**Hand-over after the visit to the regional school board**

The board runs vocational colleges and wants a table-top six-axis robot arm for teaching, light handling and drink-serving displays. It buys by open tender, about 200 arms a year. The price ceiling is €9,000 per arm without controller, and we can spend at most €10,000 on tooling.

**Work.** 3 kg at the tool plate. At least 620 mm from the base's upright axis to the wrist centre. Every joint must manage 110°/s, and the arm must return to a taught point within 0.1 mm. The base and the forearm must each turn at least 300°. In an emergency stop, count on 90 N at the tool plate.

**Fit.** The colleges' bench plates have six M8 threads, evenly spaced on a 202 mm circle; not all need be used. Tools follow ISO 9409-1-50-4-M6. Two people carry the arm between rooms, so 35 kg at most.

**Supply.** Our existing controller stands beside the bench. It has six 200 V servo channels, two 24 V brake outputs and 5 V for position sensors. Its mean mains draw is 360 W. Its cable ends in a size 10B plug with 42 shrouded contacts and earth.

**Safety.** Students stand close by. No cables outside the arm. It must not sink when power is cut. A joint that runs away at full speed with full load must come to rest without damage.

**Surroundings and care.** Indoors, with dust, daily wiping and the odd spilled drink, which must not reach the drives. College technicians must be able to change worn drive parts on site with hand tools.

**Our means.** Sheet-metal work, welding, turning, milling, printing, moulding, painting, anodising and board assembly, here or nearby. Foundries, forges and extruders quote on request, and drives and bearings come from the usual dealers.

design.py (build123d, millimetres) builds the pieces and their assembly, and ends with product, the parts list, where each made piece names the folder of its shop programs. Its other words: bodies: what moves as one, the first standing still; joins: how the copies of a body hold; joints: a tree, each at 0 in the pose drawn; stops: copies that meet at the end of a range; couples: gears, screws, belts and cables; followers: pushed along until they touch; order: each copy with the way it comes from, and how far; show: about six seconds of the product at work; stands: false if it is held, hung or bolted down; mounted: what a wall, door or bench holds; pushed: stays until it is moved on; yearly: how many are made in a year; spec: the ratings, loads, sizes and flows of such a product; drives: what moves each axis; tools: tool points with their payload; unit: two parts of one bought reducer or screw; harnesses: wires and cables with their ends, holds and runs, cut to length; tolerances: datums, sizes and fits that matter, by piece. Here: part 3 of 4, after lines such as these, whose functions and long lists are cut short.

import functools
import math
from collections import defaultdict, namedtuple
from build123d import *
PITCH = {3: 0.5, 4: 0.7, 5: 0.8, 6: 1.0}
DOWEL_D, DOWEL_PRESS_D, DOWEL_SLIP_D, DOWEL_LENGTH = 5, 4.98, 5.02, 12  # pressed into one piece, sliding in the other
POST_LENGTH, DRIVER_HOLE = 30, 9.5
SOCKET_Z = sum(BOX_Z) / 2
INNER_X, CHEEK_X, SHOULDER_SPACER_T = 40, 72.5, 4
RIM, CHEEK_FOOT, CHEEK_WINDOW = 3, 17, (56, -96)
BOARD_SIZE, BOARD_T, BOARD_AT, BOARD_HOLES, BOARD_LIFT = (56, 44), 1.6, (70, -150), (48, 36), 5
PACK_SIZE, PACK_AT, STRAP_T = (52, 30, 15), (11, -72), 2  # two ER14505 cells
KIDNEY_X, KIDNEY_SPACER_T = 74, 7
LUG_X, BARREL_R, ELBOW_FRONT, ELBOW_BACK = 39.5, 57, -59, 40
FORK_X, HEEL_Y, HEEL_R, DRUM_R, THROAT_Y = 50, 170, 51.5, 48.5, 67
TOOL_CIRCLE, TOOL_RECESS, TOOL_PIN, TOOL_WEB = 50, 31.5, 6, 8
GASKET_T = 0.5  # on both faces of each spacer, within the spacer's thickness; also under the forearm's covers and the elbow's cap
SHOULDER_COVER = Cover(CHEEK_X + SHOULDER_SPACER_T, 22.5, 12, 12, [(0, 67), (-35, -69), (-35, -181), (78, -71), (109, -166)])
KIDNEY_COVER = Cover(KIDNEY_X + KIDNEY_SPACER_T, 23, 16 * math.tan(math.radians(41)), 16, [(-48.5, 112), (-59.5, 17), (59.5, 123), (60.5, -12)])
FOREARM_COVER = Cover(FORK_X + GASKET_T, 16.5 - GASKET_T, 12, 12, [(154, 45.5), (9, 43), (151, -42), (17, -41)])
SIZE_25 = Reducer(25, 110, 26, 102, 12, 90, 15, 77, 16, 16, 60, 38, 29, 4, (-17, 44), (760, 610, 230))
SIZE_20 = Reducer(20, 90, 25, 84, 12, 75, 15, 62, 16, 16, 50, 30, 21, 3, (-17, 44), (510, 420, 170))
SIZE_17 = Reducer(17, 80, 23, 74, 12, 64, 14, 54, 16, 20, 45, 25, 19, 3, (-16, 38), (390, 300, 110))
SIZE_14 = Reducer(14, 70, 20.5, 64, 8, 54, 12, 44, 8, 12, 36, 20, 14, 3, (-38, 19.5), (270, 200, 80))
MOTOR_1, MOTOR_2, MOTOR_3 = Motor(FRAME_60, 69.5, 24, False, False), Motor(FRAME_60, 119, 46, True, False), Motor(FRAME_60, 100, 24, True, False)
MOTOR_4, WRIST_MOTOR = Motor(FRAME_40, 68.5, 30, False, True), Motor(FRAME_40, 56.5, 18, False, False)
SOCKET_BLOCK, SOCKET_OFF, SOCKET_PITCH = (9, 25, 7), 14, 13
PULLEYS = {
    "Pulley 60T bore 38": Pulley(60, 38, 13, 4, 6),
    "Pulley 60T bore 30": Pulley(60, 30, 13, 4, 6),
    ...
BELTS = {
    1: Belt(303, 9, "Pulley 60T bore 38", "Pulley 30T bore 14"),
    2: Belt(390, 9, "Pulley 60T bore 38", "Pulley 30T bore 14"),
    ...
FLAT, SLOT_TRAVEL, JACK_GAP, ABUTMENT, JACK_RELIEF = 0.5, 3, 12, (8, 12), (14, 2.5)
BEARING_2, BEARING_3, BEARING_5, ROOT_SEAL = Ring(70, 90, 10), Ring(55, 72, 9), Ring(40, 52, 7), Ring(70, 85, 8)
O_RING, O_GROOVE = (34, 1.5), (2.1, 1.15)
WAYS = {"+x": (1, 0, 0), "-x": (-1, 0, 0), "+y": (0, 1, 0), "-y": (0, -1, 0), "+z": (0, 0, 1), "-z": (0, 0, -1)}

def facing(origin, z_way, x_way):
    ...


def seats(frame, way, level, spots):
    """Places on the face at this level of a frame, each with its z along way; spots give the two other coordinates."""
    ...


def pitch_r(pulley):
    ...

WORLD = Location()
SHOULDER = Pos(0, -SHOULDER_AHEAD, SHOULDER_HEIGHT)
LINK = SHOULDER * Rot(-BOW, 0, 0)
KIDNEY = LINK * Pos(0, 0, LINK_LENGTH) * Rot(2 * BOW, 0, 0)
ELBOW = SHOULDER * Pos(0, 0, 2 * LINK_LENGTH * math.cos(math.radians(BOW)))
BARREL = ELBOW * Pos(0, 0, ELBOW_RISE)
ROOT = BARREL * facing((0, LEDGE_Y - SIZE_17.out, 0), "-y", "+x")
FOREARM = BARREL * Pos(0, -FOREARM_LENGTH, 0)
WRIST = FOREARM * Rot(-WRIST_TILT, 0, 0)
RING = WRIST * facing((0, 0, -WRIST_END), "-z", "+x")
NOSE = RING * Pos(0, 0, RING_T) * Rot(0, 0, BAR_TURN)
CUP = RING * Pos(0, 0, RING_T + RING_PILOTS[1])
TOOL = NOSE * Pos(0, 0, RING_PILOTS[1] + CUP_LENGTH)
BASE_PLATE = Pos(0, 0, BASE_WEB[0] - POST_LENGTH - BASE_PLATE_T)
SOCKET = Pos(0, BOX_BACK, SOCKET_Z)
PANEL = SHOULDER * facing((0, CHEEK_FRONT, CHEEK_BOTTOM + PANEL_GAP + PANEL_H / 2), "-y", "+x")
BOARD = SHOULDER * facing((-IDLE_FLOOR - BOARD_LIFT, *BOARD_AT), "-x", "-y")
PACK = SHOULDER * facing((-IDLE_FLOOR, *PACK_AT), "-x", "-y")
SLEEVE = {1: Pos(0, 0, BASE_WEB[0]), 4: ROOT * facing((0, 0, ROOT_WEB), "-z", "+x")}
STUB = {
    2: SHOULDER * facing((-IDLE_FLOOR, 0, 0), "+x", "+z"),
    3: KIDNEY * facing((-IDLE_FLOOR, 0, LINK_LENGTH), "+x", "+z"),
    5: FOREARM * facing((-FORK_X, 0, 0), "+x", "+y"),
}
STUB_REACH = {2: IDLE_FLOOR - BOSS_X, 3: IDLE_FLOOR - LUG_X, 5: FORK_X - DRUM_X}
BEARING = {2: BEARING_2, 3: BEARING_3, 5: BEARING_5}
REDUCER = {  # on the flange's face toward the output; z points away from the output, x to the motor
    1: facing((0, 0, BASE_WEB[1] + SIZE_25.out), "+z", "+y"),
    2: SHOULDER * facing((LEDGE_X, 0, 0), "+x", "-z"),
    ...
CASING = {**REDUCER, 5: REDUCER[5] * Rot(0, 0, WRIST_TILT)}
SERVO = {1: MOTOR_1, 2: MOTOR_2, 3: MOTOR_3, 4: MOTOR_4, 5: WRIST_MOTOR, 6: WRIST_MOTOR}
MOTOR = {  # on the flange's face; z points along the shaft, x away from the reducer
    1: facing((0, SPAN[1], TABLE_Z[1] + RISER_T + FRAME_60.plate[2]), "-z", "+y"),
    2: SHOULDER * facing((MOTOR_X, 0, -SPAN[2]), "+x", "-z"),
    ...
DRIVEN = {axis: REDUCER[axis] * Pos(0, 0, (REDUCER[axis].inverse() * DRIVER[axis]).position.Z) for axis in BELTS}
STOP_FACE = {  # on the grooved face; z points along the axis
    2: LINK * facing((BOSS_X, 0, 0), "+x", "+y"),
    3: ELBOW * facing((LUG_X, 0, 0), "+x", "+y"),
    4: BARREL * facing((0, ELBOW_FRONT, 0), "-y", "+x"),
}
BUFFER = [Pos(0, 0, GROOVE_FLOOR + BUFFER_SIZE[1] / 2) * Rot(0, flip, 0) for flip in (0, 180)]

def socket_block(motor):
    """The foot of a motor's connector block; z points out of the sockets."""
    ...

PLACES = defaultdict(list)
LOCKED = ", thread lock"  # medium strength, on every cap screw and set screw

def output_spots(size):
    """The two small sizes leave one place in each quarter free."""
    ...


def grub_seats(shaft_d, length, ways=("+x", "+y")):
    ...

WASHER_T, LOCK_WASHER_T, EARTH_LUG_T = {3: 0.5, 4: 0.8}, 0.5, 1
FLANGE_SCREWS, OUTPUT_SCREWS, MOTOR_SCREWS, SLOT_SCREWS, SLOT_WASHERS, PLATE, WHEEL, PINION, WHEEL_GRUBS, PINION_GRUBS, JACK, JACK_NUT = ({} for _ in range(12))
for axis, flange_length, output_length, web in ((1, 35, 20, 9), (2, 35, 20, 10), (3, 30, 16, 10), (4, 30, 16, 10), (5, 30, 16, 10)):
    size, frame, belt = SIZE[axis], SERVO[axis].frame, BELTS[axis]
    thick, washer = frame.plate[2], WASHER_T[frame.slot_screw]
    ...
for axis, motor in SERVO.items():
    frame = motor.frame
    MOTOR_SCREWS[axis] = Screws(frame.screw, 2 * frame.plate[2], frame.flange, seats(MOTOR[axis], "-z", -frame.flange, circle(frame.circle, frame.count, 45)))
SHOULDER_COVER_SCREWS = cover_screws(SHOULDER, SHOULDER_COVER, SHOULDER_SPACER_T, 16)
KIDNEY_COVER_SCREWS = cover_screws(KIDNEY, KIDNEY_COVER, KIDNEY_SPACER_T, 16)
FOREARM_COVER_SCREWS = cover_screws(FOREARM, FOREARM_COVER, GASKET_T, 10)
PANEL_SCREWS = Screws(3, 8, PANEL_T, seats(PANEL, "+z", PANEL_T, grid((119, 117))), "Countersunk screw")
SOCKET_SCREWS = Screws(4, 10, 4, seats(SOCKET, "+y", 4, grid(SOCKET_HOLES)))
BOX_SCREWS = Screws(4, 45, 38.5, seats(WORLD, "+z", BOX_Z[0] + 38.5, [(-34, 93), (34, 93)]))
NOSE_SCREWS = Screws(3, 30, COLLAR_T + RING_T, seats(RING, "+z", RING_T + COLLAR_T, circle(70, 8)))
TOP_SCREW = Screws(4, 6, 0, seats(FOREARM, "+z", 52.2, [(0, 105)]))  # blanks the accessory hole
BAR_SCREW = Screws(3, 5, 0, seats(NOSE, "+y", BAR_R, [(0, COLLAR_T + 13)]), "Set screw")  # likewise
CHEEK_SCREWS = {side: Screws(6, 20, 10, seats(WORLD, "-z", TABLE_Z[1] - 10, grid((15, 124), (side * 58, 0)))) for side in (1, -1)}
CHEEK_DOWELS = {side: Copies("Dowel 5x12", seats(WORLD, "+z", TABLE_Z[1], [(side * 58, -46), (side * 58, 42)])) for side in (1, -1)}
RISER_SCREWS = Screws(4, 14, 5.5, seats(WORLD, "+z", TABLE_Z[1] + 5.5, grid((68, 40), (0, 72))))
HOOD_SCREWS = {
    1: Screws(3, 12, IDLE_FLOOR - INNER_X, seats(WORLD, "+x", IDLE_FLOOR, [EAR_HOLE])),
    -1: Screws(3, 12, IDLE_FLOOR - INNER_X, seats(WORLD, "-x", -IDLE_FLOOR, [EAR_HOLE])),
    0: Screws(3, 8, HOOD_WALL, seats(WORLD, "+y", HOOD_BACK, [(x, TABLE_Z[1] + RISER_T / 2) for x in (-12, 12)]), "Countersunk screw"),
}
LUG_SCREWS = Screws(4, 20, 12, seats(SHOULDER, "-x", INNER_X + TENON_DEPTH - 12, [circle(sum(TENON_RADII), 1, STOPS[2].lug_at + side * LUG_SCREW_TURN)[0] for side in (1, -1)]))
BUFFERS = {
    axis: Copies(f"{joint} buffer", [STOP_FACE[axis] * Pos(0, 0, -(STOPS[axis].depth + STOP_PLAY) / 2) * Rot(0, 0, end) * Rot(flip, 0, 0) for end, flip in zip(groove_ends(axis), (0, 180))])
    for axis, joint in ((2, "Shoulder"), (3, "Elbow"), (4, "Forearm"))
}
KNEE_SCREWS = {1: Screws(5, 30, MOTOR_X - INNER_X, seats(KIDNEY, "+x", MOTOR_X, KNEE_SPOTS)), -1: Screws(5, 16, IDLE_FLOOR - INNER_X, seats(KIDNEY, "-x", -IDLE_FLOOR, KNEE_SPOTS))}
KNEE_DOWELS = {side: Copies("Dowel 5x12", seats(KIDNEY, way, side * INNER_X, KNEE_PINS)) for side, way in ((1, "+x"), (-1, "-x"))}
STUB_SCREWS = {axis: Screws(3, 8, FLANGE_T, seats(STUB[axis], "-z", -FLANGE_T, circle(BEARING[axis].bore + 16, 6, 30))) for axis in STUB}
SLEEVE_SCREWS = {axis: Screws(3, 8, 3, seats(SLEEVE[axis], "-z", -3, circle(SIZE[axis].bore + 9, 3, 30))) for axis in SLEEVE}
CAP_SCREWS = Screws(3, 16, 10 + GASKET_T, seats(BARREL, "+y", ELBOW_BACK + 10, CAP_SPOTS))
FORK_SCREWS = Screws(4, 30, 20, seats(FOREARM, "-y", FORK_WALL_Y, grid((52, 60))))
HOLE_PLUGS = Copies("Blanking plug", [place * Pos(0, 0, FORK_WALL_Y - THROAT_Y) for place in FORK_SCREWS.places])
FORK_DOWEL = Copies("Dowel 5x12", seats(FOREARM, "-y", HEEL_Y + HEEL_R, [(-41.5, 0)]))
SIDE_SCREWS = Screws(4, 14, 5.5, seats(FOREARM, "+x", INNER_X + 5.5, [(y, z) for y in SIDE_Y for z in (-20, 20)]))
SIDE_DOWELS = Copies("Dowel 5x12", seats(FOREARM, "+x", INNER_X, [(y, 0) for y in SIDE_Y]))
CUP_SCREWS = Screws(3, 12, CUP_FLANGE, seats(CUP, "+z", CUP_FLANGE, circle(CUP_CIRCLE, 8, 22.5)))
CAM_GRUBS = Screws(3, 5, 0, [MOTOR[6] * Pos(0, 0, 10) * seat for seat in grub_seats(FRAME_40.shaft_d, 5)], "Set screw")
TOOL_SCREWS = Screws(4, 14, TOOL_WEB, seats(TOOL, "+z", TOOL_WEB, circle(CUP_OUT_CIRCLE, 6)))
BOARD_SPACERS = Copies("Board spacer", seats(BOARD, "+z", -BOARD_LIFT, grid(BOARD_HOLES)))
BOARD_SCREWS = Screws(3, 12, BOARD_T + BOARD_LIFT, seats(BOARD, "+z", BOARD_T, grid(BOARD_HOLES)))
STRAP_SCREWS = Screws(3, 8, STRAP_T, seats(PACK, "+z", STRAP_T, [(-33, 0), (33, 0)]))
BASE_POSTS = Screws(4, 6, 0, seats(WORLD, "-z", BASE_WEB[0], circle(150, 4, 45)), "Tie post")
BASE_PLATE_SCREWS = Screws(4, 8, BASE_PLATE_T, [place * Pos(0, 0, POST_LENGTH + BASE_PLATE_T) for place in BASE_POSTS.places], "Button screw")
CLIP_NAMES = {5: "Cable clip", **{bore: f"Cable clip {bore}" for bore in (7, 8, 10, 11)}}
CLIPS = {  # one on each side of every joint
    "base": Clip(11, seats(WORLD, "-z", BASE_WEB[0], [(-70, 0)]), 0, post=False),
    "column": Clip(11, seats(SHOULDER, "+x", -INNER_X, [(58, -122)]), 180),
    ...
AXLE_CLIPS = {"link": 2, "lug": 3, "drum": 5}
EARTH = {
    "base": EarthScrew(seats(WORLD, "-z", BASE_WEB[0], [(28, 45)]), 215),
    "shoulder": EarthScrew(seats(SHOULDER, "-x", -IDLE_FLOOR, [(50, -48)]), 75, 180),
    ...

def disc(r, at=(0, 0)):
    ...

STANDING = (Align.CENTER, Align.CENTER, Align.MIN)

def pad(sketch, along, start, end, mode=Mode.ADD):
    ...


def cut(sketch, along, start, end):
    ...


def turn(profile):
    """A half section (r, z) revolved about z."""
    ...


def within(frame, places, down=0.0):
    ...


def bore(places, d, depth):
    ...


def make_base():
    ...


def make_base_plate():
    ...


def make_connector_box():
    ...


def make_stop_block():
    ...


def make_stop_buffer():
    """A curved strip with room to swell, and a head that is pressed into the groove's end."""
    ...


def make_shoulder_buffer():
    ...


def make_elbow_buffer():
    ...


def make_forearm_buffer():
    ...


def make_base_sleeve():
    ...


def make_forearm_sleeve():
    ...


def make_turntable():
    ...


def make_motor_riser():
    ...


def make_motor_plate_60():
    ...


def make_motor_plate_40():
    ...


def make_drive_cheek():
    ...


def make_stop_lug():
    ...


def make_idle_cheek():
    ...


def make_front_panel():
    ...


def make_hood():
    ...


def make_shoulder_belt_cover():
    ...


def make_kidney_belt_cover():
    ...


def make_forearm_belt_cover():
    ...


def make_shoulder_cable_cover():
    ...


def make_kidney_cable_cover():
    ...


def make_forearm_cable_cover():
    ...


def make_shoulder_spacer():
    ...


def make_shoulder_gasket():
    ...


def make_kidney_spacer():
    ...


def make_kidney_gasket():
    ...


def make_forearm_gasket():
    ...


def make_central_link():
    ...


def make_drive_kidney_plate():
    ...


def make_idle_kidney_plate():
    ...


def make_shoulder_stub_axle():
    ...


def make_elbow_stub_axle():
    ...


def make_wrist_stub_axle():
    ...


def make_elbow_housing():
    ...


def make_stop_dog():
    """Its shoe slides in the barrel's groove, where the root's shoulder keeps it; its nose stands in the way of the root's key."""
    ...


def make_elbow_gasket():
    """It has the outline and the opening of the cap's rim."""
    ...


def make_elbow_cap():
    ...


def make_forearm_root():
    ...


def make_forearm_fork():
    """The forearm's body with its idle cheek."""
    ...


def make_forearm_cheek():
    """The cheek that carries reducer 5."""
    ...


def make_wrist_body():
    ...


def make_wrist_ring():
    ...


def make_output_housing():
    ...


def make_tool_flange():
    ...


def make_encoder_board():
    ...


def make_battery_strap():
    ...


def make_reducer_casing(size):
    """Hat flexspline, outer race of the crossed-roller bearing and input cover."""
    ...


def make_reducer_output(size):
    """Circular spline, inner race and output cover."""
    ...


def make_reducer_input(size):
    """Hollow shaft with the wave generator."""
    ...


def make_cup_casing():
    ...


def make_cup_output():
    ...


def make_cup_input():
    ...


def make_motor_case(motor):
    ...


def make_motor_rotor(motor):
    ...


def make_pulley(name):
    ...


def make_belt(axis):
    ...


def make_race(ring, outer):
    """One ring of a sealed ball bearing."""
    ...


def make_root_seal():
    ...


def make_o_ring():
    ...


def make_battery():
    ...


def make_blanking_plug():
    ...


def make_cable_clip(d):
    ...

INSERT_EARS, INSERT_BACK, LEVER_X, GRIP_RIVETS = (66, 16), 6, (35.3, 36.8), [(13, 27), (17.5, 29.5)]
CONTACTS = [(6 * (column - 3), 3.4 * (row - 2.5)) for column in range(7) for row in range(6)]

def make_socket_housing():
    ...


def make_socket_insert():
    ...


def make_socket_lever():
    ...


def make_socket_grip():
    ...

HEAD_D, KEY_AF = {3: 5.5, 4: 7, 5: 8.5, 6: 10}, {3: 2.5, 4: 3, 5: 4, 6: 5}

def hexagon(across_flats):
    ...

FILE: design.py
def make_screw(name):
    kind, _, size = name.removesuffix(LOCKED).replace("Earth", "Cap").rpartition(" M")
    d, length = map(int, size.split("x"))
    r, head = d / 2, HEAD_D[d] / 2
    heads = {
        "Cap screw": [(r, 0), (head, 0), (head, 0.9 * d), (head - 0.1 * d, d), (0, d)],
        "Button screw": [(r, 0), (0.95 * d, 0), (0.95 * d, 0.1 * d), (0.75 * d, 0.38 * d), (0.4 * d, 0.55 * d), (0, 0.55 * d)],
        "Countersunk screw": [(r, -0.62 * d), (1.12 * d, 0), (0, 0)],
    }.get(kind, [(r, 0), (0, 0)])
    with BuildPart() as screw:
        turn([(0, -length), (0.38 * d, -length), (r, 0.12 * d - length), *heads])
        if kind == "Jack bolt":
            pad(hexagon(HEAD_D[d]), "z", 0, 2)
        elif kind == "Tie post":
            pad(hexagon(HEAD_D[d]), "z", 0, POST_LENGTH)
            bore([Pos(0, 0, POST_LENGTH)], d, 8)
        else:
            cut(hexagon({"Cap screw": KEY_AF[d], "Set screw": r}.get(kind, KEY_AF[d] - 0.5)), "z", heads[-1][1] - 0.45 * d, heads[-1][1])
    return screw.part


def make_bush(outside, hole, height):
    with BuildPart() as bush:
        pad(outside, "z", 0, height)
        cut(disc(hole / 2), "z", 0, height)
    return bush.part


def make_dowel(d, length):
    with BuildPart() as pin:
        Cylinder(d / 2, length, align=STANDING)
        chamfer(pin.edges().filter_by(GeomType.CIRCLE), 0.5)
    return pin.part


def placed(name, piece=None, shift=0.0):
    piece = piece or (make_pulley(name) if name in PULLEYS else make_screw(name))
    return [place * Pos(0, 0, shift) * piece for place in PLACES[name]]


if __name__ == "__main__":
    casing_25, output_25, input_25 = make_reducer_casing(SIZE_25), make_reducer_output(SIZE_25), make_reducer_input(SIZE_25)
    wrist_case, wrist_rotor = make_motor_case(WRIST_MOTOR), make_motor_rotor(WRIST_MOTOR)
    shoulder_spacer, kidney_spacer, stop_buffer = make_shoulder_spacer(), make_kidney_spacer(), make_stop_buffer()
    shoulder_gasket, kidney_gasket, forearm_gasket = make_shoulder_gasket(), make_kidney_gasket(), make_forearm_gasket()
    idler = {axis: STUB[axis] * Pos(0, 0, STUB_REACH[axis]) for axis in STUB}
    assembly = Compound(children=[
        WORLD * make_base(),  # Base-1
        BASE_PLATE * make_base_plate(),  # Base plate-1
        WORLD * make_connector_box(),  # Connector box-1
        WORLD * make_stop_block(),  # Stop block-1
        BUFFER[0] * stop_buffer,  # Stop buffer-1
        BUFFER[1] * stop_buffer,  # Stop buffer-2
        SLEEVE[1] * make_base_sleeve(),  # Base sleeve-1
        SOCKET * make_socket_housing(),  # Socket housing-1
        SOCKET * make_socket_insert(),  # Socket insert-1
        SOCKET * make_socket_lever(),  # Socket lever-1
        SOCKET * Pos(-sum(LEVER_X), 0, 0) * make_socket_lever(),  # Socket lever-2
        SOCKET * make_socket_grip(),  # Socket grip-1
        WORLD * make_turntable(),  # Turntable-1
        WORLD * make_motor_riser(),  # Motor riser-1
        SHOULDER * make_drive_cheek(),  # Drive cheek-1
        SHOULDER * make_stop_lug(),  # Stop lug-1
        SHOULDER * make_idle_cheek(),  # Idle cheek-1
        PANEL * make_front_panel(),  # Front panel-1
        WORLD * make_hood(),  # Hood-1
        SHOULDER * Pos(CHEEK_X + GASKET_T, 0, 0) * shoulder_spacer,  # Shoulder spacer-1
        SHOULDER * Pos(GASKET_T - SHOULDER_COVER.x, 0, 0) * shoulder_spacer,  # Shoulder spacer-2
        SHOULDER * Pos(CHEEK_X, 0, 0) * shoulder_gasket,  # Shoulder gasket-1
        SHOULDER * Pos(SHOULDER_COVER.x - GASKET_T, 0, 0) * shoulder_gasket,  # Shoulder gasket-2
        SHOULDER * Pos(-CHEEK_X - GASKET_T, 0, 0) * shoulder_gasket,  # Shoulder gasket-3
        SHOULDER * Pos(-SHOULDER_COVER.x, 0, 0) * shoulder_gasket,  # Shoulder gasket-4
        SHOULDER * make_shoulder_belt_cover(),  # Shoulder belt cover-1
        SHOULDER * make_shoulder_cable_cover(),  # Shoulder cable cover-1
        STUB[2] * make_shoulder_stub_axle(),  # Shoulder stub axle-1
        BOARD * make_encoder_board(),  # Encoder board-1
        PACK * make_battery(),  # Encoder battery-1
        PACK * make_battery_strap(),  # Battery strap-1
        LINK * make_central_link(),  # Central link-1
        KIDNEY * make_drive_kidney_plate(),  # Drive kidney plate-1
        KIDNEY * make_idle_kidney_plate(),  # Idle kidney plate-1
        KIDNEY * Pos(KIDNEY_X + GASKET_T, 0, 0) * kidney_spacer,  # Kidney spacer-1
        KIDNEY * Pos(GASKET_T - KIDNEY_COVER.x, 0, 0) * kidney_spacer,  # Kidney spacer-2
        KIDNEY * Pos(KIDNEY_X, 0, 0) * kidney_gasket,  # Kidney gasket-1
        KIDNEY * Pos(KIDNEY_COVER.x - GASKET_T, 0, 0) * kidney_gasket,  # Kidney gasket-2
        KIDNEY * Pos(-KIDNEY_X - GASKET_T, 0, 0) * kidney_gasket,  # Kidney gasket-3
        KIDNEY * Pos(-KIDNEY_COVER.x, 0, 0) * kidney_gasket,  # Kidney gasket-4
        KIDNEY * make_kidney_belt_cover(),  # Kidney belt cover-1
        KIDNEY * make_kidney_cable_cover(),  # Kidney cable cover-1
        STUB[3] * make_elbow_stub_axle(),  # Elbow stub axle-1
        ELBOW * make_elbow_housing(),  # Elbow housing-1
        BARREL * make_elbow_gasket(),  # Elbow gasket-1
        BARREL * make_elbow_cap(),  # Elbow cap-1
        BARREL * facing((0, ELBOW_FRONT, 0), "+y", "+x") * make_root_seal(),  # Root seal-1
        STOP_FACE[4] * make_stop_dog(),  # Stop dog-1
        ROOT * make_forearm_root(),  # Forearm root-1
        SLEEVE[4] * make_forearm_sleeve(),  # Forearm sleeve-1
        FOREARM * make_forearm_fork(),  # Forearm fork-1
        FOREARM * Pos(FORK_X, 0, 0) * forearm_gasket,  # Forearm gasket-1
        FOREARM * Pos(-FOREARM_COVER.x, 0, 0) * forearm_gasket,  # Forearm gasket-2
        FOREARM * make_forearm_belt_cover(),  # Forearm belt cover-1
        FOREARM * make_forearm_cable_cover(),  # Forearm cable cover-1
        FOREARM * make_forearm_cheek(),  # Forearm cheek-1
        STUB[5] * make_wrist_stub_axle(),  # Wrist stub axle-1
        WRIST * make_wrist_body(),  # Wrist body-1
        RING * make_wrist_ring(),  # Wrist ring-1
        CUP * Pos(0, 0, -O_GROOVE[1] / 2) * make_o_ring(),  # O-ring-1
        MOTOR[6] * Pos(0, 0, O_GROOVE[1] / 2) * make_o_ring(),  # O-ring-2
        NOSE * make_output_housing(),  # Output housing-1
        TOOL * make_tool_flange(),  # Tool flange-1
        CASING[1] * casing_25,  # Reducer 25 flexspline-1
        REDUCER[1] * output_25,  # Reducer 25 circular spline-1
        REDUCER[1] * input_25,  # Reducer 25 wave generator-1
        CASING[2] * casing_25,  # Reducer 25 flexspline-2
        REDUCER[2] * output_25,  # Reducer 25 circular spline-2
        REDUCER[2] * input_25,  # Reducer 25 wave generator-2
        CASING[3] * make_reducer_casing(SIZE_20),  # Reducer 20 flexspline-1
        REDUCER[3] * make_reducer_output(SIZE_20),  # Reducer 20 circular spline-1
        REDUCER[3] * make_reducer_input(SIZE_20),  # Reducer 20 wave generator-1
        CASING[4] * make_reducer_casing(SIZE_17),  # Reducer 17 flexspline-1
        REDUCER[4] * make_reducer_output(SIZE_17),  # Reducer 17 circular spline-1
        REDUCER[4] * make_reducer_input(SIZE_17),  # Reducer 17 wave generator-1
        CASING[5] * make_reducer_casing(SIZE_14),  # Reducer 14 flexspline-1
        REDUCER[5] * make_reducer_output(SIZE_14),  # Reducer 14 circular spline-1
        REDUCER[5] * make_reducer_input(SIZE_14),  # Reducer 14 wave generator-1
        CUP * make_cup_casing(),  # Cup reducer circular spline-1
        CUP * make_cup_output(),  # Cup reducer flexspline-1
        CUP * make_cup_input(),  # Cup reducer wave generator-1
        MOTOR[1] * make_motor_case(MOTOR_1),  # Turntable motor stator-1
        MOTOR[1] * make_motor_rotor(MOTOR_1),  # Turntable motor rotor-1
        MOTOR[2] * make_motor_case(MOTOR_2),  # Shoulder motor stator-1
        MOTOR[2] * make_motor_rotor(MOTOR_2),  # Shoulder motor rotor-1
        MOTOR[3] * make_motor_case(MOTOR_3),  # Elbow motor stator-1
        MOTOR[3] * make_motor_rotor(MOTOR_3),  # Elbow motor rotor-1
        MOTOR[4] * make_motor_case(MOTOR_4),  # Forearm motor stator-1
        MOTOR[4] * make_motor_rotor(MOTOR_4),  # Forearm motor rotor-1
        MOTOR[5] * wrist_case,  # Wrist motor stator-1
        MOTOR[5] * wrist_rotor,  # Wrist motor rotor-1
        MOTOR[6] * wrist_case,  # Wrist motor stator-2
        MOTOR[6] * wrist_rotor,  # Wrist motor rotor-2
        DRIVEN[1] * make_belt(1),  # Turntable belt-1
        DRIVEN[2] * make_belt(2),  # Shoulder belt-1
        DRIVEN[3] * make_belt(3),  # Elbow belt-1
        DRIVEN[4] * make_belt(4),  # Forearm belt-1
        DRIVEN[5] * make_belt(5),  # Wrist belt-1
        idler[2] * make_race(BEARING_2, False),  # Shoulder bearing inner ring-1
        idler[2] * make_race(BEARING_2, True),  # Shoulder bearing outer ring-1
        idler[3] * make_race(BEARING_3, False),  # Elbow bearing inner ring-1
        idler[3] * make_race(BEARING_3, True),  # Elbow bearing outer ring-1
        idler[5] * make_race(BEARING_5, False),  # Wrist bearing inner ring-1
        idler[5] * make_race(BEARING_5, True),  # Wrist bearing outer ring-1
        *placed("Motor plate 60", make_motor_plate_60()),  # Motor plate 60
        *placed("Motor plate 40", make_motor_plate_40()),  # Motor plate 40
        *placed("Dowel 5x12", make_dowel(DOWEL_D, DOWEL_LENGTH), -DOWEL_LENGTH / 2),  # Dowel 5x12
        *placed("Shoulder buffer", make_shoulder_buffer()),  # Shoulder buffer
        *placed("Elbow buffer", make_elbow_buffer()),  # Elbow buffer
        *placed("Forearm buffer", make_forearm_buffer()),  # Forearm buffer
        *placed("Cable clip", make_cable_clip(5)),  # Cable clip
        *placed("Cable clip 7", make_cable_clip(7)),  # Cable clip 7
        *placed("Cable clip 8", make_cable_clip(8)),  # Cable clip 8
        *placed("Cable clip 10", make_cable_clip(10)),  # Cable clip 10
        *placed("Cable clip 11", make_cable_clip(11)),  # Cable clip 11
        *placed("Washer M3", make_bush(disc(3.5), 3.2, WASHER_T[3])),  # Washer M3
        *placed("Washer M4", make_bush(disc(4.5), 4.3, WASHER_T[4])),  # Washer M4
        *placed("Locknut M3", make_bush(hexagon(HEAD_D[3]), 3, 2.4)),  # Locknut M3
        *placed("Serrated lock washer M4", make_bush(disc(4), 4.3, LOCK_WASHER_T)),  # Serrated lock washer M4
        *placed("Blanking plug", make_blanking_plug()),  # Blanking plug
        *placed("Board spacer", make_bush(disc(3), 3.2, BOARD_LIFT)),  # Board spacer
        *placed("Pulley 60T bore 38"),  # Pulley 60T bore 38
        *placed("Pulley 30T bore 14"),  # Pulley 30T bore 14
        *placed("Pulley 60T bore 30"),  # Pulley 60T bore 30
        *placed("Pulley 40T bore 25"),  # Pulley 40T bore 25
        *placed("Pulley 28T bore 8"),  # Pulley 28T bore 8
        *placed("Pulley 40T bore 20"),  # Pulley 40T bore 20
        *placed("Button screw M4x8"),  # Button screw M4x8
        *placed("Cap screw M3x8, thread lock"),  # Cap screw M3x8, thread lock
        *placed("Cap screw M3x10, thread lock"),  # Cap screw M3x10, thread lock
        *placed("Cap screw M3x12, thread lock"),  # Cap screw M3x12, thread lock
        *placed("Cap screw M3x16, thread lock"),  # Cap screw M3x16, thread lock
        *placed("Cap screw M3x30, thread lock"),  # Cap screw M3x30, thread lock
        *placed("Cap screw M4x6, thread lock"),  # Cap screw M4x6, thread lock
        *placed("Cap screw M4x10, thread lock"),  # Cap screw M4x10, thread lock
        *placed("Cap screw M4x14, thread lock"),  # Cap screw M4x14, thread lock
        *placed("Cap screw M4x20, thread lock"),  # Cap screw M4x20, thread lock
        *placed("Cap screw M4x30, thread lock"),  # Cap screw M4x30, thread lock
        *placed("Cap screw M4x35, thread lock"),  # Cap screw M4x35, thread lock
        *placed("Cap screw M4x45, thread lock"),  # Cap screw M4x45, thread lock
        *placed("Cap screw M5x12, thread lock"),  # Cap screw M5x12, thread lock
        *placed("Cap screw M5x16, thread lock"),  # Cap screw M5x16, thread lock
        *placed("Cap screw M5x30, thread lock"),  # Cap screw M5x30, thread lock
        *placed("Cap screw M6x20, thread lock"),  # Cap screw M6x20, thread lock
        *placed("Countersunk screw M3x8"),  # Countersunk screw M3x8
        *placed("Earth screw M4x8"),  # Earth screw M4x8
        *placed("Jack bolt M3x16"),  # Jack bolt M3x16
        *placed("Set screw M3x5, thread lock"),  # Set screw M3x5, thread lock
        *placed("Set screw M4x6, thread lock"),  # Set screw M4x6, thread lock
        *placed("Tie post M4x6"),  # Tie post M4x6
    ])


# ================================================================ how it moves and goes together
AXES = {1: "axis 1", 2: "axis 2", 3: "axis 3", 4: "axis 4", 5: "axis 5", 6: "axis 6"}
LINKS = ["base", "shoulder", "upper arm", "elbow", "forearm", "wrist", "flange"]
STATION = {1: "Turntable", 2: "Shoulder", 3: "Elbow", 4: "Forearm", 5: "Wrist", 6: "Wrist"}
GEAR = {1: "Reducer 25 {}-1", 2: "Reducer 25 {}-2", 3: "Reducer 20 {}-1", 4: "Reducer 17 {}-1", 5: "Reducer 14 {}-1", 6: "Cup reducer {}-1"}
FLEXSPLINE, SPLINE, GENERATOR = ({axis: name.format(part) for axis, name in GEAR.items()} for part in ("flexspline", "circular spline", "wave generator"))
STATOR, ROTOR = ({axis: f"{name} motor {part}-{1 + (axis == 6)}" for axis, name in STATION.items()} for part in ("stator", "rotor"))
INNER, OUTER = ({axis: f"{STATION[axis]} bearing {ring} ring-1" for axis in BEARING} for ring in ("inner", "outer"))
BELT = {axis: f"{STATION[axis]} belt-1" for axis in BELTS}
CARRIER = {1: "shoulder", 2: "shoulder", 3: "upper arm", 4: "elbow", 5: "forearm", 6: "wrist"}
HINGE = {1: (WORLD, "+z"), 2: (SHOULDER, "+x"), 3: (ELBOW, "+x"), 4: (ROOT, "+z"), 5: (FOREARM, "+x"), 6: (TOOL, "+z")}
RATIO = {1: -101, 2: 101, 3: 101, 4: 101, 5: -100, 6: -80}  # wave generator on its carrier, per turn of the axis
# Lasting torque at a joint = (motor x belt - drag of the sealed reducer) x 100 x 0.7, up to the motor's rated 3000 rpm:
#   axis 1: (0.64 x 60 / 30 - 0.45) gives 58;  axis 2: (1.27 x 60 / 30 - 0.45) 146;  axis 3: (0.64 x 60 / 30 - 0.3) 69;
#   axis 4: (0.32 x 40 / 28 - 0.24) gives 15;  axis 5: (0.16 x 40 / 28 - 0.09) 10.
# At full speed these motors run at 4100 to 4900 rpm, of 6000. Each drive limits its current to the joint's peak.
RATING = {1: (56, 175, 145), 2: (87, 204, 133), 3: (52, 107, 140), 4: (11, 36, 172), 5: (10, 36, 172), 6: (7.8, 23, 210)}


def point(frame, *at):
    return [round(v, 3) for v in (frame * Pos(*at)).position]


def way(frame, towards):
    return [round(v, 5) for v in (frame * Pos(*WAYS.get(towards, towards))).position - frame.position]


def names(*items):
    return [name for item in items for name in ([item] if isinstance(item, str) else item.names)]


def put(item, towards, travel=80, frame=WORLD):
    return {"put": names(*item) if isinstance(item, list) else names(item), "from": way(frame, towards), "travel": travel}


def drive_in(*patterns):
    return [put(screws, "+z", getattr(screws, "length", 5) + 8, screws.places[0]) for screws in patterns]


def one_by_one(screws):
    return [put(name, "+z", 25, place) for name, place in zip(screws.names, screws.places)]


def motor_parts(axis):
    """What stands still with a belted motor."""
    jack = [JACK[axis], JACK_NUT[axis]] if axis in JACK else []
    return [STATOR[axis], BELT[axis], PLATE[axis], MOTOR_SCREWS[axis], SLOT_SCREWS[axis], SLOT_WASHERS[axis], *jack]


def harness_parts(link, *clips):
    return [EARTH[link], EARTH[link].washer, *[part for clip in clips for part in CLIPS[clip].parts]]


def posts(*clips):
    return drive_in(*[CLIPS[clip].post for clip in clips])


def close_clip(name):
    """The clips inside the links go in through the hollow axles, that of the column from behind."""
    clip = CLIPS[name]
    out = Vector(way(clip.screw.places[0], "+z"))
    if name in AXLE_CLIPS:
        aside = STUB[AXLE_CLIPS[name]].position - (clip.loop.position + clip.screw.places[0].position) / 2
        moves = [out * 12, Vector(0, aside.Y, aside.Z), out * 120]
    else:
        moves = [out * 5, Vector(0, 0, 35), Vector(0, 150, 0)] if name == "column" else [out * 80]
    return [{"put": clip.names, "path": [point(WORLD, *move) for move in moves]}, *drive_in(clip.screw)]


def bond(*links):
    return drive_in(*[part for link in links for part in (EARTH[link].washer, EARTH[link])])


def fit_motor(axis):
    frame = MOTOR[axis]
    jack = drive_in(JACK_NUT[axis], JACK[axis]) if axis in JACK else []
    steps = [{"put": names(PLATE[axis])}, *jack, put([STATOR[axis], ROTOR[axis]], "-z", 40, frame), put(MOTOR_SCREWS[axis], "-z", SERVO[axis].length + 15, frame), put(PINION[axis], "+z", 25, frame), *one_by_one(PINION_GRUBS[axis])]
    return [
        {"group": f"motor {axis}", "steps": steps},
        put(f"@motor {axis}", "+z", 150, SLOT_SCREWS[axis].places[0]),
        *drive_in(SLOT_WASHERS[axis], SLOT_SCREWS[axis]),
    ]


def fit_belt(axis):
    return {"put": [BELT[axis]], "in_place": "wound"}  # endless: looped over the reducer's pulley and slid onto the motor's, which is then pulled back and clamped


def fit_reducer(axis):
    steps = [{"put": [FLEXSPLINE[axis], SPLINE[axis], GENERATOR[axis]]}, put(WHEEL[axis], "+z", 25, REDUCER[axis]), *one_by_one(WHEEL_GRUBS[axis])]
    return [{"group": f"reducer {axis}", "steps": steps}, put(f"@reducer {axis}", "+z", 80, REDUCER[axis]), *drive_in(FLANGE_SCREWS[axis])]


SOCKET_PARTS = ["Socket housing-1", "Socket insert-1", "Socket lever-1", "Socket lever-2", "Socket grip-1"]
BODIES = {
    "base": ["Base-1"],
    "shoulder": names(
        "Turntable-1", "Motor riser-1", "Drive cheek-1", "Idle cheek-1", "Front panel-1", "Hood-1", "Shoulder spacer-1", "Shoulder spacer-2", *[f"Shoulder gasket-{k}" for k in (1, 2, 3, 4)], "Shoulder belt cover-1", "Shoulder cable cover-1",
        "Shoulder stub axle-1", "Encoder board-1", "Encoder battery-1", "Battery strap-1", INNER[2], FLEXSPLINE[1], FLEXSPLINE[2], *motor_parts(1), *motor_parts(2), FLANGE_SCREWS[1], FLANGE_SCREWS[2],
        *CHEEK_SCREWS.values(), *CHEEK_DOWELS.values(), RISER_SCREWS, PANEL_SCREWS, *HOOD_SCREWS.values(), *SHOULDER_COVER_SCREWS, STUB_SCREWS[2], BOARD_SPACERS, BOARD_SCREWS, STRAP_SCREWS,
        "Stop lug-1", LUG_SCREWS, *harness_parts("shoulder", "column", "cheek"),
    ),
    "upper arm": names(
        "Central link-1", "Drive kidney plate-1", "Idle kidney plate-1", "Kidney spacer-1", "Kidney spacer-2", *[f"Kidney gasket-{k}" for k in (1, 2, 3, 4)], "Kidney belt cover-1", "Kidney cable cover-1", "Elbow stub axle-1", OUTER[2], INNER[3], SPLINE[2], FLEXSPLINE[3],
        *motor_parts(3), OUTPUT_SCREWS[2], FLANGE_SCREWS[3], *KNEE_SCREWS.values(), *KNEE_DOWELS.values(), *KIDNEY_COVER_SCREWS, STUB_SCREWS[3],
        BUFFERS[2], *harness_parts("upper arm", "link", "knee", "kidney"),
    ),
    "elbow": names("Elbow housing-1", "Elbow gasket-1", "Elbow cap-1", "Root seal-1", OUTER[3], SPLINE[3], FLEXSPLINE[4], *motor_parts(4), OUTPUT_SCREWS[3], FLANGE_SCREWS[4], CAP_SCREWS, BUFFERS[3], BUFFERS[4], *harness_parts("elbow", "lug", "elbow")),
    "dog": ["Stop dog-1"],
    "forearm": names(
        "Forearm root-1", "Forearm sleeve-1", "Forearm fork-1", "Forearm gasket-1", "Forearm gasket-2", "Forearm belt cover-1", "Forearm cable cover-1", "Forearm cheek-1", "Wrist stub axle-1", INNER[5], SPLINE[4], SPLINE[5], *motor_parts(5),
        OUTPUT_SCREWS[4], OUTPUT_SCREWS[5], SLEEVE_SCREWS[4], FORK_SCREWS, HOLE_PLUGS, FORK_DOWEL, SIDE_SCREWS, SIDE_DOWELS, STUB_SCREWS[5], *FOREARM_COVER_SCREWS, TOP_SCREW, *harness_parts("forearm", "fork", "throat"),
    ),
    "wrist": names("Wrist body-1", "Wrist ring-1", "O-ring-1", "O-ring-2", "Output housing-1", OUTER[5], FLEXSPLINE[5], SPLINE[6], STATOR[6], FLANGE_SCREWS[5], MOTOR_SCREWS[6], CUP_SCREWS, NOSE_SCREWS, BAR_SCREW, *harness_parts("wrist", "drum")),
    "flange": names("Tool flange-1", FLEXSPLINE[6], TOOL_SCREWS),
    **{f"input {axis}": names(GENERATOR[axis], WHEEL[axis], WHEEL_GRUBS[axis]) for axis in BELTS},
    **{f"rotor {axis}": names(ROTOR[axis], PINION[axis], PINION_GRUBS[axis]) for axis in BELTS},
    "input 6": names(ROTOR[6], GENERATOR[6], CAM_GRUBS),
}

ORDER = [
    {"put": ["Turntable-1"]},
    *fit_reducer(1),
    fit_belt(1), put("Motor riser-1", "+z"), *drive_in(RISER_SCREWS),
    *fit_motor(1),
    *drive_in(*CHEEK_DOWELS.values()),
    {"group": "drive cheek", "steps": [{"put": ["Drive cheek-1"]}, put("Stop lug-1", "-x", 30), put(LUG_SCREWS, "-x", 40)]},
    put("@drive cheek", "+z", 150), *drive_in(CHEEK_SCREWS[1]),
    *fit_reducer(2),
    {"group": "link", "steps": [{"put": ["Central link-1"]}, put(BUFFERS[2], "+x", 30)]},
    put("@link", "-x"), *drive_in(OUTPUT_SCREWS[2]), *posts("link"),
    put([INNER[2], OUTER[2]], "-x"),
    {"group": "idle cheek", "steps": [{"put": ["Idle cheek-1"]}, *posts("column", "cheek")]},
    {"put": ["@idle cheek"], "path": [[0, 0, 8], [-80, 0, 0]]}, *drive_in(CHEEK_SCREWS[-1]),
    put("Shoulder stub axle-1", "-x"), *drive_in(STUB_SCREWS[2]),
    *fit_motor(2), fit_belt(2),
    {"group": "base", "steps": [
        {"put": ["Base-1"]}, put("Connector box-1", "+z"), *drive_in(BOX_SCREWS), put("Stop block-1", "+z"), put(["Stop buffer-1", "Stop buffer-2"], "+z"),
    ]},
    put("@base", "-z"), *drive_in(OUTPUT_SCREWS[1]),
    put("Base sleeve-1", "-z", 120), *drive_in(SLEEVE_SCREWS[1], BASE_POSTS),
    *drive_in(*KNEE_DOWELS.values()),
    put("Drive kidney plate-1", "+x"), *drive_in(KNEE_SCREWS[1]),
    *fit_reducer(3),
    {"group": "elbow", "steps": [{"put": ["Elbow housing-1"]}, put(BUFFERS[3], "+x", 30), put(BUFFERS[4], "-y", 30)]},
    put("@elbow", "-x"), *drive_in(OUTPUT_SCREWS[3]), *posts("lug"),
    put([INNER[3], OUTER[3]], "-x"),
    put("Idle kidney plate-1", "-x"), *drive_in(KNEE_SCREWS[-1]), *posts("knee", "kidney"),
    put("Elbow stub axle-1", "-x"), *drive_in(STUB_SCREWS[3]),
    *fit_motor(3), fit_belt(3),
    *posts("elbow"), *fit_reducer(4), *fit_motor(4), fit_belt(4),
    put("Root seal-1", "-y"), put("Stop dog-1", "-y"), put("Forearm root-1", "-y"), *drive_in(OUTPUT_SCREWS[4]),
    put("Forearm sleeve-1", "-y", 200), *drive_in(SLEEVE_SCREWS[4], FORK_DOWEL),
    put("Forearm fork-1", "-y"), *drive_in(FORK_SCREWS, HOLE_PLUGS, TOP_SCREW), *posts("fork"),
    {"group": "wrist", "steps": [
        {"put": ["Wrist body-1"]}, put([FLEXSPLINE[5], SPLINE[5], GENERATOR[5]], "+x"), put(FLANGE_SCREWS[5], "+x"), put([INNER[5], OUTER[5]], "-x"),
    ]},
    put("@wrist", "-y", 120),
    *drive_in(SIDE_DOWELS), put("Forearm cheek-1", "+x"), *drive_in(SIDE_SCREWS, OUTPUT_SCREWS[5]),
    put("Wrist stub axle-1", "-x"), *drive_in(STUB_SCREWS[5]),
    put(WHEEL[5], "+x", 25), *one_by_one(WHEEL_GRUBS[5]),
    *fit_motor(5), fit_belt(5),
    *drive_in(BOARD_SPACERS), put("Encoder board-1", "-x"), *drive_in(BOARD_SCREWS),
    put("Encoder battery-1", "-x"), put("Battery strap-1", "-x"), *drive_in(STRAP_SCREWS),
    put(SOCKET_PARTS, "+y"), *drive_in(SOCKET_SCREWS),
    {"group": "drive 6", "steps": [
        {"put": ["Wrist ring-1"]}, put("O-ring-2", "-z", 30, RING), put([STATOR[6], ROTOR[6]], "-z", 40, RING), put(MOTOR_SCREWS[6], "-z", 70, RING),
        put(GENERATOR[6], "+z", 30, RING), *one_by_one(CAM_GRUBS), put("O-ring-1", "+z", 30, RING),
        put([SPLINE[6], FLEXSPLINE[6]], "+z", 30, RING), *drive_in(CUP_SCREWS),
    ]},
    put("@drive 6", "+z", 80, RING),
    put("Output housing-1", "+z", 60, RING), *drive_in(NOSE_SCREWS, BAR_SCREW),
    put("Tool flange-1", "+z", 20, RING), *drive_in(TOOL_SCREWS),
    *bond(*EARTH), *[step for name in CLIPS for step in close_clip(name)],
    put("Hood-1", "+y", 130), *drive_in(*HOOD_SCREWS.values()),
    put("Front panel-1", "-y", 40), *drive_in(PANEL_SCREWS),
    put("Shoulder gasket-1", "+x"), put("Shoulder spacer-1", "+x"), put("Shoulder gasket-2", "+x"), put("Shoulder belt cover-1", "+x"),
    put("Shoulder gasket-3", "-x"), put("Shoulder spacer-2", "-x"), put("Shoulder gasket-4", "-x"), put("Shoulder cable cover-1", "-x"), *drive_in(*SHOULDER_COVER_SCREWS),
    put("Kidney gasket-1", "+x"), put("Kidney spacer-1", "+x"), put("Kidney gasket-2", "+x"), put("Kidney belt cover-1", "+x"),
    put("Kidney gasket-3", "-x"), put("Kidney spacer-2", "-x"), put("Kidney gasket-4", "-x"), put("Kidney cable cover-1", "-x"), *drive_in(*KIDNEY_COVER_SCREWS),
    put("Forearm gasket-1", "+x"), put("Forearm belt cover-1", "+x"), put("Forearm gasket-2", "-x"), put("Forearm cable cover-1", "-x"), *drive_in(*FOREARM_COVER_SCREWS),
    put("Elbow gasket-1", "+y"), put("Elbow cap-1", "+y"), *drive_in(CAP_SCREWS),
    put("Base plate-1", "-z", 20), *drive_in(BASE_PLATE_SCREWS),
]

# ================================================================ wiring
# The controller is a box of its own; every rail comes from it through the base's socket.
#   Motor phases, 200 V from six servo drives: 1.6, 2.5, 1.6, 0.9, 0.6 and 0.6 A, three times that at peak.
#   Brakes 2 and 3, 24 V 0.3 A each, from the drives' brake outputs. The stop button cuts drive power and these outputs.
#   Encoders, 5 V 0.6 A, fused and shared out by the encoder board; one screened twisted pair from each to its drive.
#   Encoder backup, 0.3 mA at 3.37 V: the lithium pack's 3.6 V, less its Schottky diode and the board's 100 ohms. The encoders warn at 3.1 V.
#   Earth: one conductor of 1.5 mm2 from the socket to the wrist, 0.04 ohm, through no plug. Crimped splices branch it to each link's screw and motor.
# In the socket, a column of earthed screens parts the phases from the low voltages; further on they share only the two brake motors' plugs.
# Across each joint the leads lie loose and greased in braid, between two clips, and untwisted in the middle of the range.
PHASE_AMPS = {1: 1.6, 2: 2.5, 3: 1.6, 4: 0.9, 5: 0.6, 6: 0.6}


def motor_ends(axis):
    block, top = MOTOR[axis] * socket_block(SERVO[axis]), SOCKET_BLOCK[2]
    plugs = {"power": ("Micro-Fit 2x3" if SERVO[axis].brake else "Micro-Fit 2x2", 1), "encoder": ("JST GH 7", -1)}
    return {
        f"{use}{axis}": {"on": STATOR[axis], "by": plug, "at": point(block, 0, side * SOCKET_PITCH / 2, top), "out": way(block, "+z"), "row": way(block, "+y")}
        for use, (plug, side) in plugs.items()
    }


def breakout(frame, at, along):
    return {"at": point(frame, *at), "along": way(frame, along)}


def clips(*which):
    return {name: {"by": CLIPS[name].names[0], "after": CLIPS[name].screw.names[0], **breakout(CLIPS[name].loop, (0, 0, 0), "+y")} for name in which}


def splice(link, *where):
    return {"by": "splice", "body": link, **breakout(*where)}


def earth_ring(link, layer=0):
    screw, seat = EARTH[link].names[0], EARTH[link].rings[layer]
    return {"on": screw, "by": "ring M4", "after": screw, "at": point(seat, 0, 0, 0), "out": way(seat, "+x"), "row": way(seat, "+z")}


def lead(frame, *points):
    return [point(frame, *at) for at in points]


def braided(*via):
    return {"via": list(via), "cover": "braid"}


def inline(side, first, mate):
    """One half of the two plug pairs that carry the axes from first on."""
    frame, body, along, plugs = PARTINGS[first]
    sign, other = {"out": ("+", "in"), "in": ("-", "out")}[side]
    return {f"{use}_{side}": {"by": plug, "body": body, "at": point(frame, *at), "out": WAYS[sign + along], "row": WAYS["+z"], "mates": f"{mate}.{use}_{other}"} for use, (plug, at) in plugs.items()}


Lead = namedtuple("Lead", "kind d amps nets colours source source_pins parting plug first_pin")


def motor_leads(axis):
    amps = PHASE_AMPS[axis]
    section, d = (0.34, 2.4) if amps > 1 else (0.25, 2.1)
    phases, feeds, pair = (range(count * (axis - 1) + 1, count * axis + 1) for count in (3, 4, 2))
    leads = [
        Lead(f"3x{section} twisted PTFE flex robot cores, 600 V", d, amps, [f"{phase}{axis}" for phase in "UVW"], "red white blue", "socket", phases, "power", "power", 1),
        Lead("4x0.14 twisted PTFE flex robot cores", 2, 0.1, ["+5V", "GND", "BACKUP", "GND"], "orange black violet brown", "feeds", feeds, "signal", "encoder", 1),
        Lead("3x0.14 screened robot cable, twisted pair and drain", 2.4, 0.02, [f"{net}{axis}" for net in ("DATA_A", "DATA_B", "SCREEN")], "white blue grey", "socket", [*(24 + pin for pin in pair), 18 + axis], "signal", "encoder", 5),
        Lead("2x0.25 twisted PTFE flex robot cores, 600 V", 1.8, 0.3, [f"BRAKE{axis}{pole}" for pole in "+-"], "brown grey", "socket", [36 + pin for pin in pair], "signal", "power", 5),
    ]
    return leads if SERVO[axis].brake else leads[:-1]


def connections(own, earth):
    """The harness that ends at its own axes' motors and passes the later ones on; earth lists the pairs of ends that the earth conductor joins."""
    cables, used = [], defaultdict(int)

    def next_pins(plug, count):
        used[plug] += count
        return plug, range(used[plug] - count + 1, used[plug] + 1)

    for axis in range(min(own), len(SERVO) + 1):
        for item in motor_leads(axis):
            count = len(item.nets)
            near, near_pins = (item.source, item.source_pins) if 1 in own else next_pins(f"{item.parting}_in", count)
            far, far_pins = (f"{item.plug}{axis}", range(item.first_pin, item.first_pin + count)) if axis in own else next_pins(f"{item.parting}_out", count)
            cores = [[net, str(a), str(b), colour, item.amps] for net, a, b, colour in zip(item.nets, near_pins, far_pins, item.colours.split())]
            cables.append({"kind": item.kind, "d": item.d, "from": near, "to": far, "cores": cores})
    wires = [["PE", *pair, "1.5 mm2 PTFE flex green-yellow"] for pair in earth]
    wires += [["PE", f"{branch}.1", f"power{axis}.4", "0.75 mm2 PTFE flex green-yellow"] for axis, branch in own.items()]
    if 1 in own:
        wires += [[net, f"socket.{36 + pin}", f"supply.{pin}", f"AWG22 PTFE flex {colour}", 0.6] for pin, net, colour in ((1, "+5V_IN", "orange"), (2, "GND", "black"))]
    return {"wires": wires, "cables": cables}


PARTINGS = {  # under the shoulder's and the forearm's cable covers; parted, they let belts 1 and 4 come off over the harness
    3: (SHOULDER, "shoulder", "y", {"power": ("Micro-Fit 2x6", (-71, 12, -58)), "signal": ("DF11 2x15", (-82, 12, -58))}),
    6: (FOREARM, "forearm", "x", {"power": ("Micro-Fit 2x2", (-28, 98, 18)), "signal": ("DF11 2x4", (-30, 98, 6))}),
}
HARNESSES = [
    {
        "name": "Shoulder",
        "after": STRAP_SCREWS.names[0],
        "ends": {
            "socket": {  # its contacts are loaded outside the box; the loop in the base gives the length, and is clipped afterwards
                "on": "Socket insert-1", "by": "ferrule", "at": point(SOCKET, 0, INSERT_BACK, 0), "out": WAYS["-y"],
                "pins": {**{f"{n + 1}": point(SOCKET, x, INSERT_BACK, z) for n, (x, z) in enumerate(CONTACTS)}, "PE": point(SOCKET, 24, INSERT_BACK, 0)},
            },
            "earth": earth_ring("base"), "shoulder": earth_ring("shoulder"),
            "box": splice("base", WORLD, (0, 82, SOCKET_Z), "-y"), "window": splice("shoulder", SHOULDER, (-50, *CHEEK_WINDOW), "-x"),
            "supply": {"board": "Encoder board-1", "ref": "J1"},
            "feeds": {"board": "Encoder board-1", "ref": "J2"},
            **motor_ends(1), **motor_ends(2), **inline("out", 3, "Arm"),
        },
        "holds": {
            **clips("base", "column"),
            "split1": breakout(WORLD, (0, 72, 228), "+y"),
            "split2": breakout(SHOULDER, (-89, 0, -112), "-z"),
        },
        "runs": [
            ["socket", 26, "box"], ["box", 40, "earth"],
            braided("box", 115, [-10, 58, 24], [-36, 42, 23], [-55, 22, 28], "base"),
            braided("base", 410, [-54, -24, 26], [-35, -46, 19], [0, -55, 16], [34, -43, 15], [50, -14, 15], [44, 12, 15], [25, 18, 15], [9, 8, 19], [2, 2, 30], [0, 0, 45], [0, 0, 108], "column"),  # coiled round axis 1
            ["column", 100, [0, 12, 205], [0, 40, 226], "split1"],
            braided("column", 70, *lead(SHOULDER, (-10, 49, -103), (-28, 55, -96)), "window"),
            ["window", 60, *lead(SHOULDER, (-64, 60, -88), (-62, 58, -74)), "shoulder"],
            ["window", 90, *lead(SHOULDER, (-78, 64, -104), (-86, 70, -124)), "feeds"],
            ["window", 110, *lead(SHOULDER, (-78, 76, -104), (-88, 92, -132)), "supply"],
            ["window", 95, *lead(SHOULDER, (-78, 48, -94), (-89, 20, -92)), "split2"],
            ["window", 80, *lead(SHOULDER, (-68, 57, -84), (-71, 48, -63)), "power_out"],
            ["window", 90, *lead(SHOULDER, (-76, 57, -86), (-82, 46, -63)), "signal_out"],
            ["split1", 37, "power1"], ["split1", 40, "encoder1"], ["split2", 40, "power2"], ["split2", 43, "encoder2"],
        ],
        **connections({1: "window", 2: "window"}, [("socket.PE", "box.1"), ("box.1", "earth.1"), ("box.1", "window.1"), ("window.1", "shoulder.1")]),
    },
    {
        "name": "Arm",
        "after": STRAP_SCREWS.names[0],
        "ends": {
            **inline("in", 3, "Shoulder"), **motor_ends(3), **motor_ends(4), **motor_ends(5), **inline("out", 6, "Wrist"),
            "bond": earth_ring("shoulder", 1), "earth3": earth_ring("upper arm"), "earth4": earth_ring("elbow"), "earth5": earth_ring("forearm"),
            "split3": splice("upper arm", KIDNEY, (-82, 0, 18), "-z"),
            "split4": splice("elbow", ELBOW, (8, 38, 19), (0.6, 0.7, 0.4)),
            "split5": splice("forearm", FOREARM, (3, 121, 27), "-y"),
        },
        "holds": clips("cheek", "link", "knee", "kidney", "lug", "elbow", "fork"),
        "runs": [
            ["power_in", 80, *lead(SHOULDER, (-71, -32, -48)), "cheek"],
            ["signal_in", 85, *lead(SHOULDER, (-79, -30, -48)), "cheek"],
            ["bond", 110, *lead(SHOULDER, (-57, 26, -46), (-61, -10, -42), (-66, -36, -36)), "cheek"],
            braided("cheek", 180, *lead(SHOULDER, (-77, -40, 14), (-85, -22, 27), (-82, -3, 17), (-66, 1, 3), (-45, 0, 0), (-16, 0, 2)), "link"),
            braided("link", 150, *lead(LINK, (-3, 0, 78), (-14, -2, 101), (-44, -6, 106), (-64, -18, 109)), "knee"),
            ["knee", 110, *lead(KIDNEY, (-76, -48, 2), (-82, -38, 28), (-84, -17, 39)), "split3"],
            braided("knee", 85, *lead(KIDNEY, (-68, -48, 8), (-70, -39, 36)), "kidney"),
            braided("kidney", 185, *lead(KIDNEY, (-76, -8, 94), (-78, 0, 125), (-66, 0, 146), (-45, -2, 149)), *lead(ELBOW, (-20, -4, -4), (-6, 4, 0)), "lug"),
            ["lug", 30, *lead(ELBOW, (0, 30, 14)), "split4"],
            ["lug", 85, *lead(ELBOW, (-7, 30, 12), (-12, 43, 17), (-8, 51, 27), (3, 45, 33)), "encoder4"],
            ["split4", 53, *lead(ELBOW, (12, 49, 28), (-1, 45, 36)), "power4"],
            ["split4", 95, *lead(ELBOW, (20, 47, 32), (29, 38, 58), (29, 35, 78)), "earth4"],
            braided("lug", 110, *lead(ELBOW, (-7, 30, 15), (-16, 44, 25), (-21, 50, 38), (-25, 55, 58)), "elbow"),
            braided("elbow", 330, *lead(BARREL, (-16, 68, -12), (-4, 66, -1), (0, 46, 0), (0, -22, 0), (0, -80, 3), (2, -140, 17), (3, -175, 26)), "fork"),
            ["fork", 14, "split5"],
            ["split3", 50, "power3"], ["split3", 53, "encoder3"],
            ["split3", 85, *lead(KIDNEY, (-80, 14, -10), (-60, 22, -24)), "earth3"],
            ["split5", 125, *lead(FOREARM, (-12, 106, 28), (-42, 112, 24), (-54, 132, 6)), "power5"],
            ["split5", 120, *lead(FOREARM, (-12, 105, 30), (-40, 112, 28), (-51, 132, 18)), "encoder5"],
            ["split5", 105, *lead(FOREARM, (-4, 102, 10), (-24, 101, -16), (-44, 98, -22)), "earth5"],
            ["split5", 39, "power_out"], ["split5", 49, "signal_out"],
        ],
        **connections(
            {3: "split3", 4: "split4", 5: "split5"},
            [("bond.1", "split3.1"), ("split3.1", "split4.1"), ("split4.1", "split5.1"), *[(f"split{axis}.1", f"earth{axis}.1") for axis in (3, 4, 5)]],
        ),
    },
    {
        "name": "Wrist",
        "after": STRAP_SCREWS.names[0],
        "ends": {**inline("in", 6, "Arm"), **motor_ends(6), "bond": earth_ring("forearm", 1), "earth6": earth_ring("wrist"), "split6": splice("wrist", WRIST, (-12, -19, -5), "-z")},
        "holds": clips("throat", "drum"),
        "runs": [
            ["power_in", 38, "throat"], ["signal_in", 36, "throat"],
            ["bond", 42, *lead(FOREARM, (-53, 90, -5), (-54, 87, 5)), "throat"],
            braided("throat", 205, *lead(FOREARM, (-58, 40, 6), (-60, 16, 2), (-52, -2, -3), (-38, -1, -7), (-25, 14, -5), (-19, 27, 12), (-16, 10, 31), (-13, -14, 24)), "drum"),  # coiled round axis 5
            ["drum", 46, "encoder6"],
            ["drum", 10, "split6"], ["split6", 26, *lead(WRIST, (-10, -14, -14)), "earth6"], ["split6", 25, "power6"],
        ],
        **connections({6: "split6"}, [("bond.1", "split6.1"), ("split6.1", "earth6.1")]),
    },
    {
        "name": "Battery lead",
        "after": STRAP_SCREWS.names[0],
        "ends": {
            "pack": {"on": "Encoder battery-1", "by": "lead", "at": point(PACK, -PACK_SIZE[0] / 2, -10, PACK_SIZE[2] / 2), "out": way(PACK, "-x"), "row": way(PACK, "+z")},
            "plug": {"board": "Encoder board-1", "ref": "J3"},
        },
        "runs": [["pack", 100, *lead(SHOULDER, (-58, 44, -84), (-64, 38, -100), (-72, 42, -135)), "plug"]],
        "wires": [["+BATT", "pack.1", "plug.1", "AWG26 red", 0.001], ["GND", "pack.2", "plug.2", "AWG26 black", 0.001]],
    },
]

# ================================================================ what is made and what is bought
DARK, BLUE, PALE = "#45414d anodised aluminium", "#0a78b4 anodised aluminium", "#cfc8cf anodised aluminium"
BILLET = "aluminium 6061-T6"
MADE = {
    (BILLET, DARK): [
        "Base", "Connector box", "Turntable", "Drive cheek", "Idle cheek", "Hood", "Central link", "Drive kidney plate", "Idle kidney plate",
        "Elbow housing", "Forearm root", "Forearm fork", "Forearm cheek", "Wrist body", "Output housing", "Tool flange",
    ],
    (BILLET, BLUE): ["Shoulder belt cover", "Shoulder cable cover", "Kidney belt cover", "Kidney cable cover", "Forearm belt cover", "Forearm cable cover", "Elbow cap"],
    (BILLET, PALE): ["Shoulder spacer", "Kidney spacer", "Wrist ring", "Motor riser", "Motor plate 60", "Motor plate 40", "Shoulder stub axle", "Elbow stub axle", "Wrist stub axle"],
    ("aluminium 5052-H32", DARK): ["Front panel", "Base plate"],
    ("acetal (POM)", "white plastic"): ["Base sleeve", "Forearm sleeve"],
    ("steel C45", "blackened steel"): ["Stop block", "Stop lug", "Stop dog"],
    ("TPU", "black rubber"): ["Stop buffer", "Shoulder buffer", "Elbow buffer", "Forearm buffer"],
    ("rubber NBR", "black rubber"): ["Shoulder gasket", "Kidney gasket", "Forearm gasket", "Elbow gasket"],
    ("PA12", "black plastic"): ["Battery strap"],
    ("FR4", "green plastic"): ["Encoder board"],
}


def thread(d, place, depth, male=False):
    return {"male": male, "d": d, "pitch": PITCH[d], "from": point(place, 0, 0, 0), "to": point(place, 0, 0, -depth)}


def unit(name, parts, **common):
    """The pieces of one bought unit."""
    return {piece: {"bought": name, **common, **facts} for piece, facts in parts.items()}


def reducer_pieces(size):
    tapped = [thread(size.screw, seat, size.out - 2) for seat in seats(WORLD, "-z", -size.out, output_spots(size))]
    parts = {f"Reducer {size.size} {part}": {"grams": grams} for part, grams in zip(("flexspline", "circular spline", "wave generator"), size.grams)}
    parts[f"Reducer {size.size} circular spline"]["threads"] = tapped
    return unit(f"strain wave reducer size {size.size}, 100:1, mounting as SHG-{size.size}-100-2UH-LW, sealed crossed-roller bearing, hollow shaft ordered with a pulley seat and two flats", parts, material="steel", finish="steel")


def motor_pieces(station, rating, stator_grams, rotor_grams):
    parts = {f"{station} motor stator": {"grams": stator_grams, "finish": "black paint"}, f"{station} motor rotor": {"grams": rotor_grams, "finish": "steel"}}
    return unit(f"AC servo motor 200 V {rating}, 3000 rpm rated, 6000 at most, shaft seal, two flats, multi-turn absolute encoder", parts, material="steel")


def bearing_pieces(axis, number, grams):
    ring = BEARING[axis]
    parts = {f"{STATION[axis]} bearing {side} ring": {"grams": grams / 2} for side in ("inner", "outer")}
    return unit(f"thin-section ball bearing {number}-2RS, {ring.bore} x {ring.d} x {ring.width}", parts, material="bearing steel 100Cr6", finish="steel")


def pulley_piece(name):
    pulley = PULLEYS[name]
    wall = pitch_r(name) - 1.6 - pulley.bore / 2
    tapped = [thread(pulley.screw, seat, wall) for seat in grub_seats(pulley.bore, wall + FLAT)]
    return {"bought": f"flanged timing pulley HTD 3M, {pulley.teeth} teeth, bore {pulley.bore} H7", "material": BILLET, "finish": "aluminium", "threads": tapped}


PIECES = {
    **{name: {"folder": name.lower().replace(" ", "_"), "material": material, "finish": finish} for (material, finish), group in MADE.items() for name in group},
    **{piece: facts for size in (SIZE_25, SIZE_20, SIZE_17, SIZE_14) for piece, facts in reducer_pieces(size).items()},
    **unit("strain wave reducer size 14, 80:1, gear set as CSF-14-80 with its Oldham coupling, sealed output bearing, housing of 62 made to order", {
        "Cup reducer circular spline": {"grams": 190},
        "Cup reducer flexspline": {"grams": 110, "threads": [thread(4, seat, 9) for seat in within(CUP, TOOL_SCREWS.places, TOOL_WEB)]},
        "Cup reducer wave generator": {"grams": 40, "threads": [thread(3, seat, 5) for seat in within(CUP, CAM_GRUBS.places, -FLAT)]},
    }, material="steel", finish="steel"),
    **motor_pieces("Turntable", "200 W, 0.64 N m", 640, 160),
    **motor_pieces("Shoulder", "400 W, 1.27 N m, with 24 V brake 1.27 N m", 1180, 300),
    **motor_pieces("Elbow", "200 W, 0.64 N m, with 24 V brake 0.64 N m", 950, 220),
    **motor_pieces("Forearm", "100 W, 0.32 N m, leads toward the shaft", 330, 70),
    **motor_pieces("Wrist", "50 W, 0.16 N m", 250, 50),
    **bearing_pieces(2, 6814, 135), **bearing_pieces(3, 6811, 83), **bearing_pieces(5, 6808, 33),
    **{name: pulley_piece(name) for name in PULLEYS},
    **{f"{STATION[axis]} belt": {"bought": f"toothed belt HTD {belt.length}-3M-{belt.width}, glass cord", "material": "rubber", "finish": "black rubber"} for axis, belt in BELTS.items()},
    **unit("heavy-duty panel inlet, size 10B, single lever, male insert with 42 crimp pins + leading PE, 250 V 10 A", {
        "Socket housing": {"material": "aluminium A380", "finish": "#55525a paint", "grams": 70},
        "Socket insert": {"material": "PC", "finish": "grey plastic", "grams": 60},
        "Socket lever": {"material": "stainless steel 304", "finish": "stainless steel", "grams": 10},
        "Socket grip": {"material": "PC", "finish": "#3a383e plastic", "grams": 12},
    }),
    "Root seal": {"bought": "radial shaft seal DIN 3760 A 70 x 85 x 8 NBR", "material": "rubber NBR", "finish": "black rubber", "grams": 23},
    "O-ring": {"bought": "ORING 34x1.5"},
    "Encoder battery": {"bought": "primary lithium pack 2 x ER14505, 3.6 V 4.8 Ah, with PTC fuse, a Schottky diode for each cell, and lead", "material": "PVC", "finish": "blue plastic", "grams": 40},
    "Blanking plug": {"bought": "ribbed blanking plug for a 9.5 hole", "material": "TPE", "finish": "black rubber"},
    **{name: {"bought": f"nylon P-clip {bore} mm", "material": "PA6", "finish": "black plastic"} for bore, name in CLIP_NAMES.items()},
    "Board spacer": {"bought": "spacer 6 x 3.2 x 5", "material": "brass C360", "finish": "nickel"},
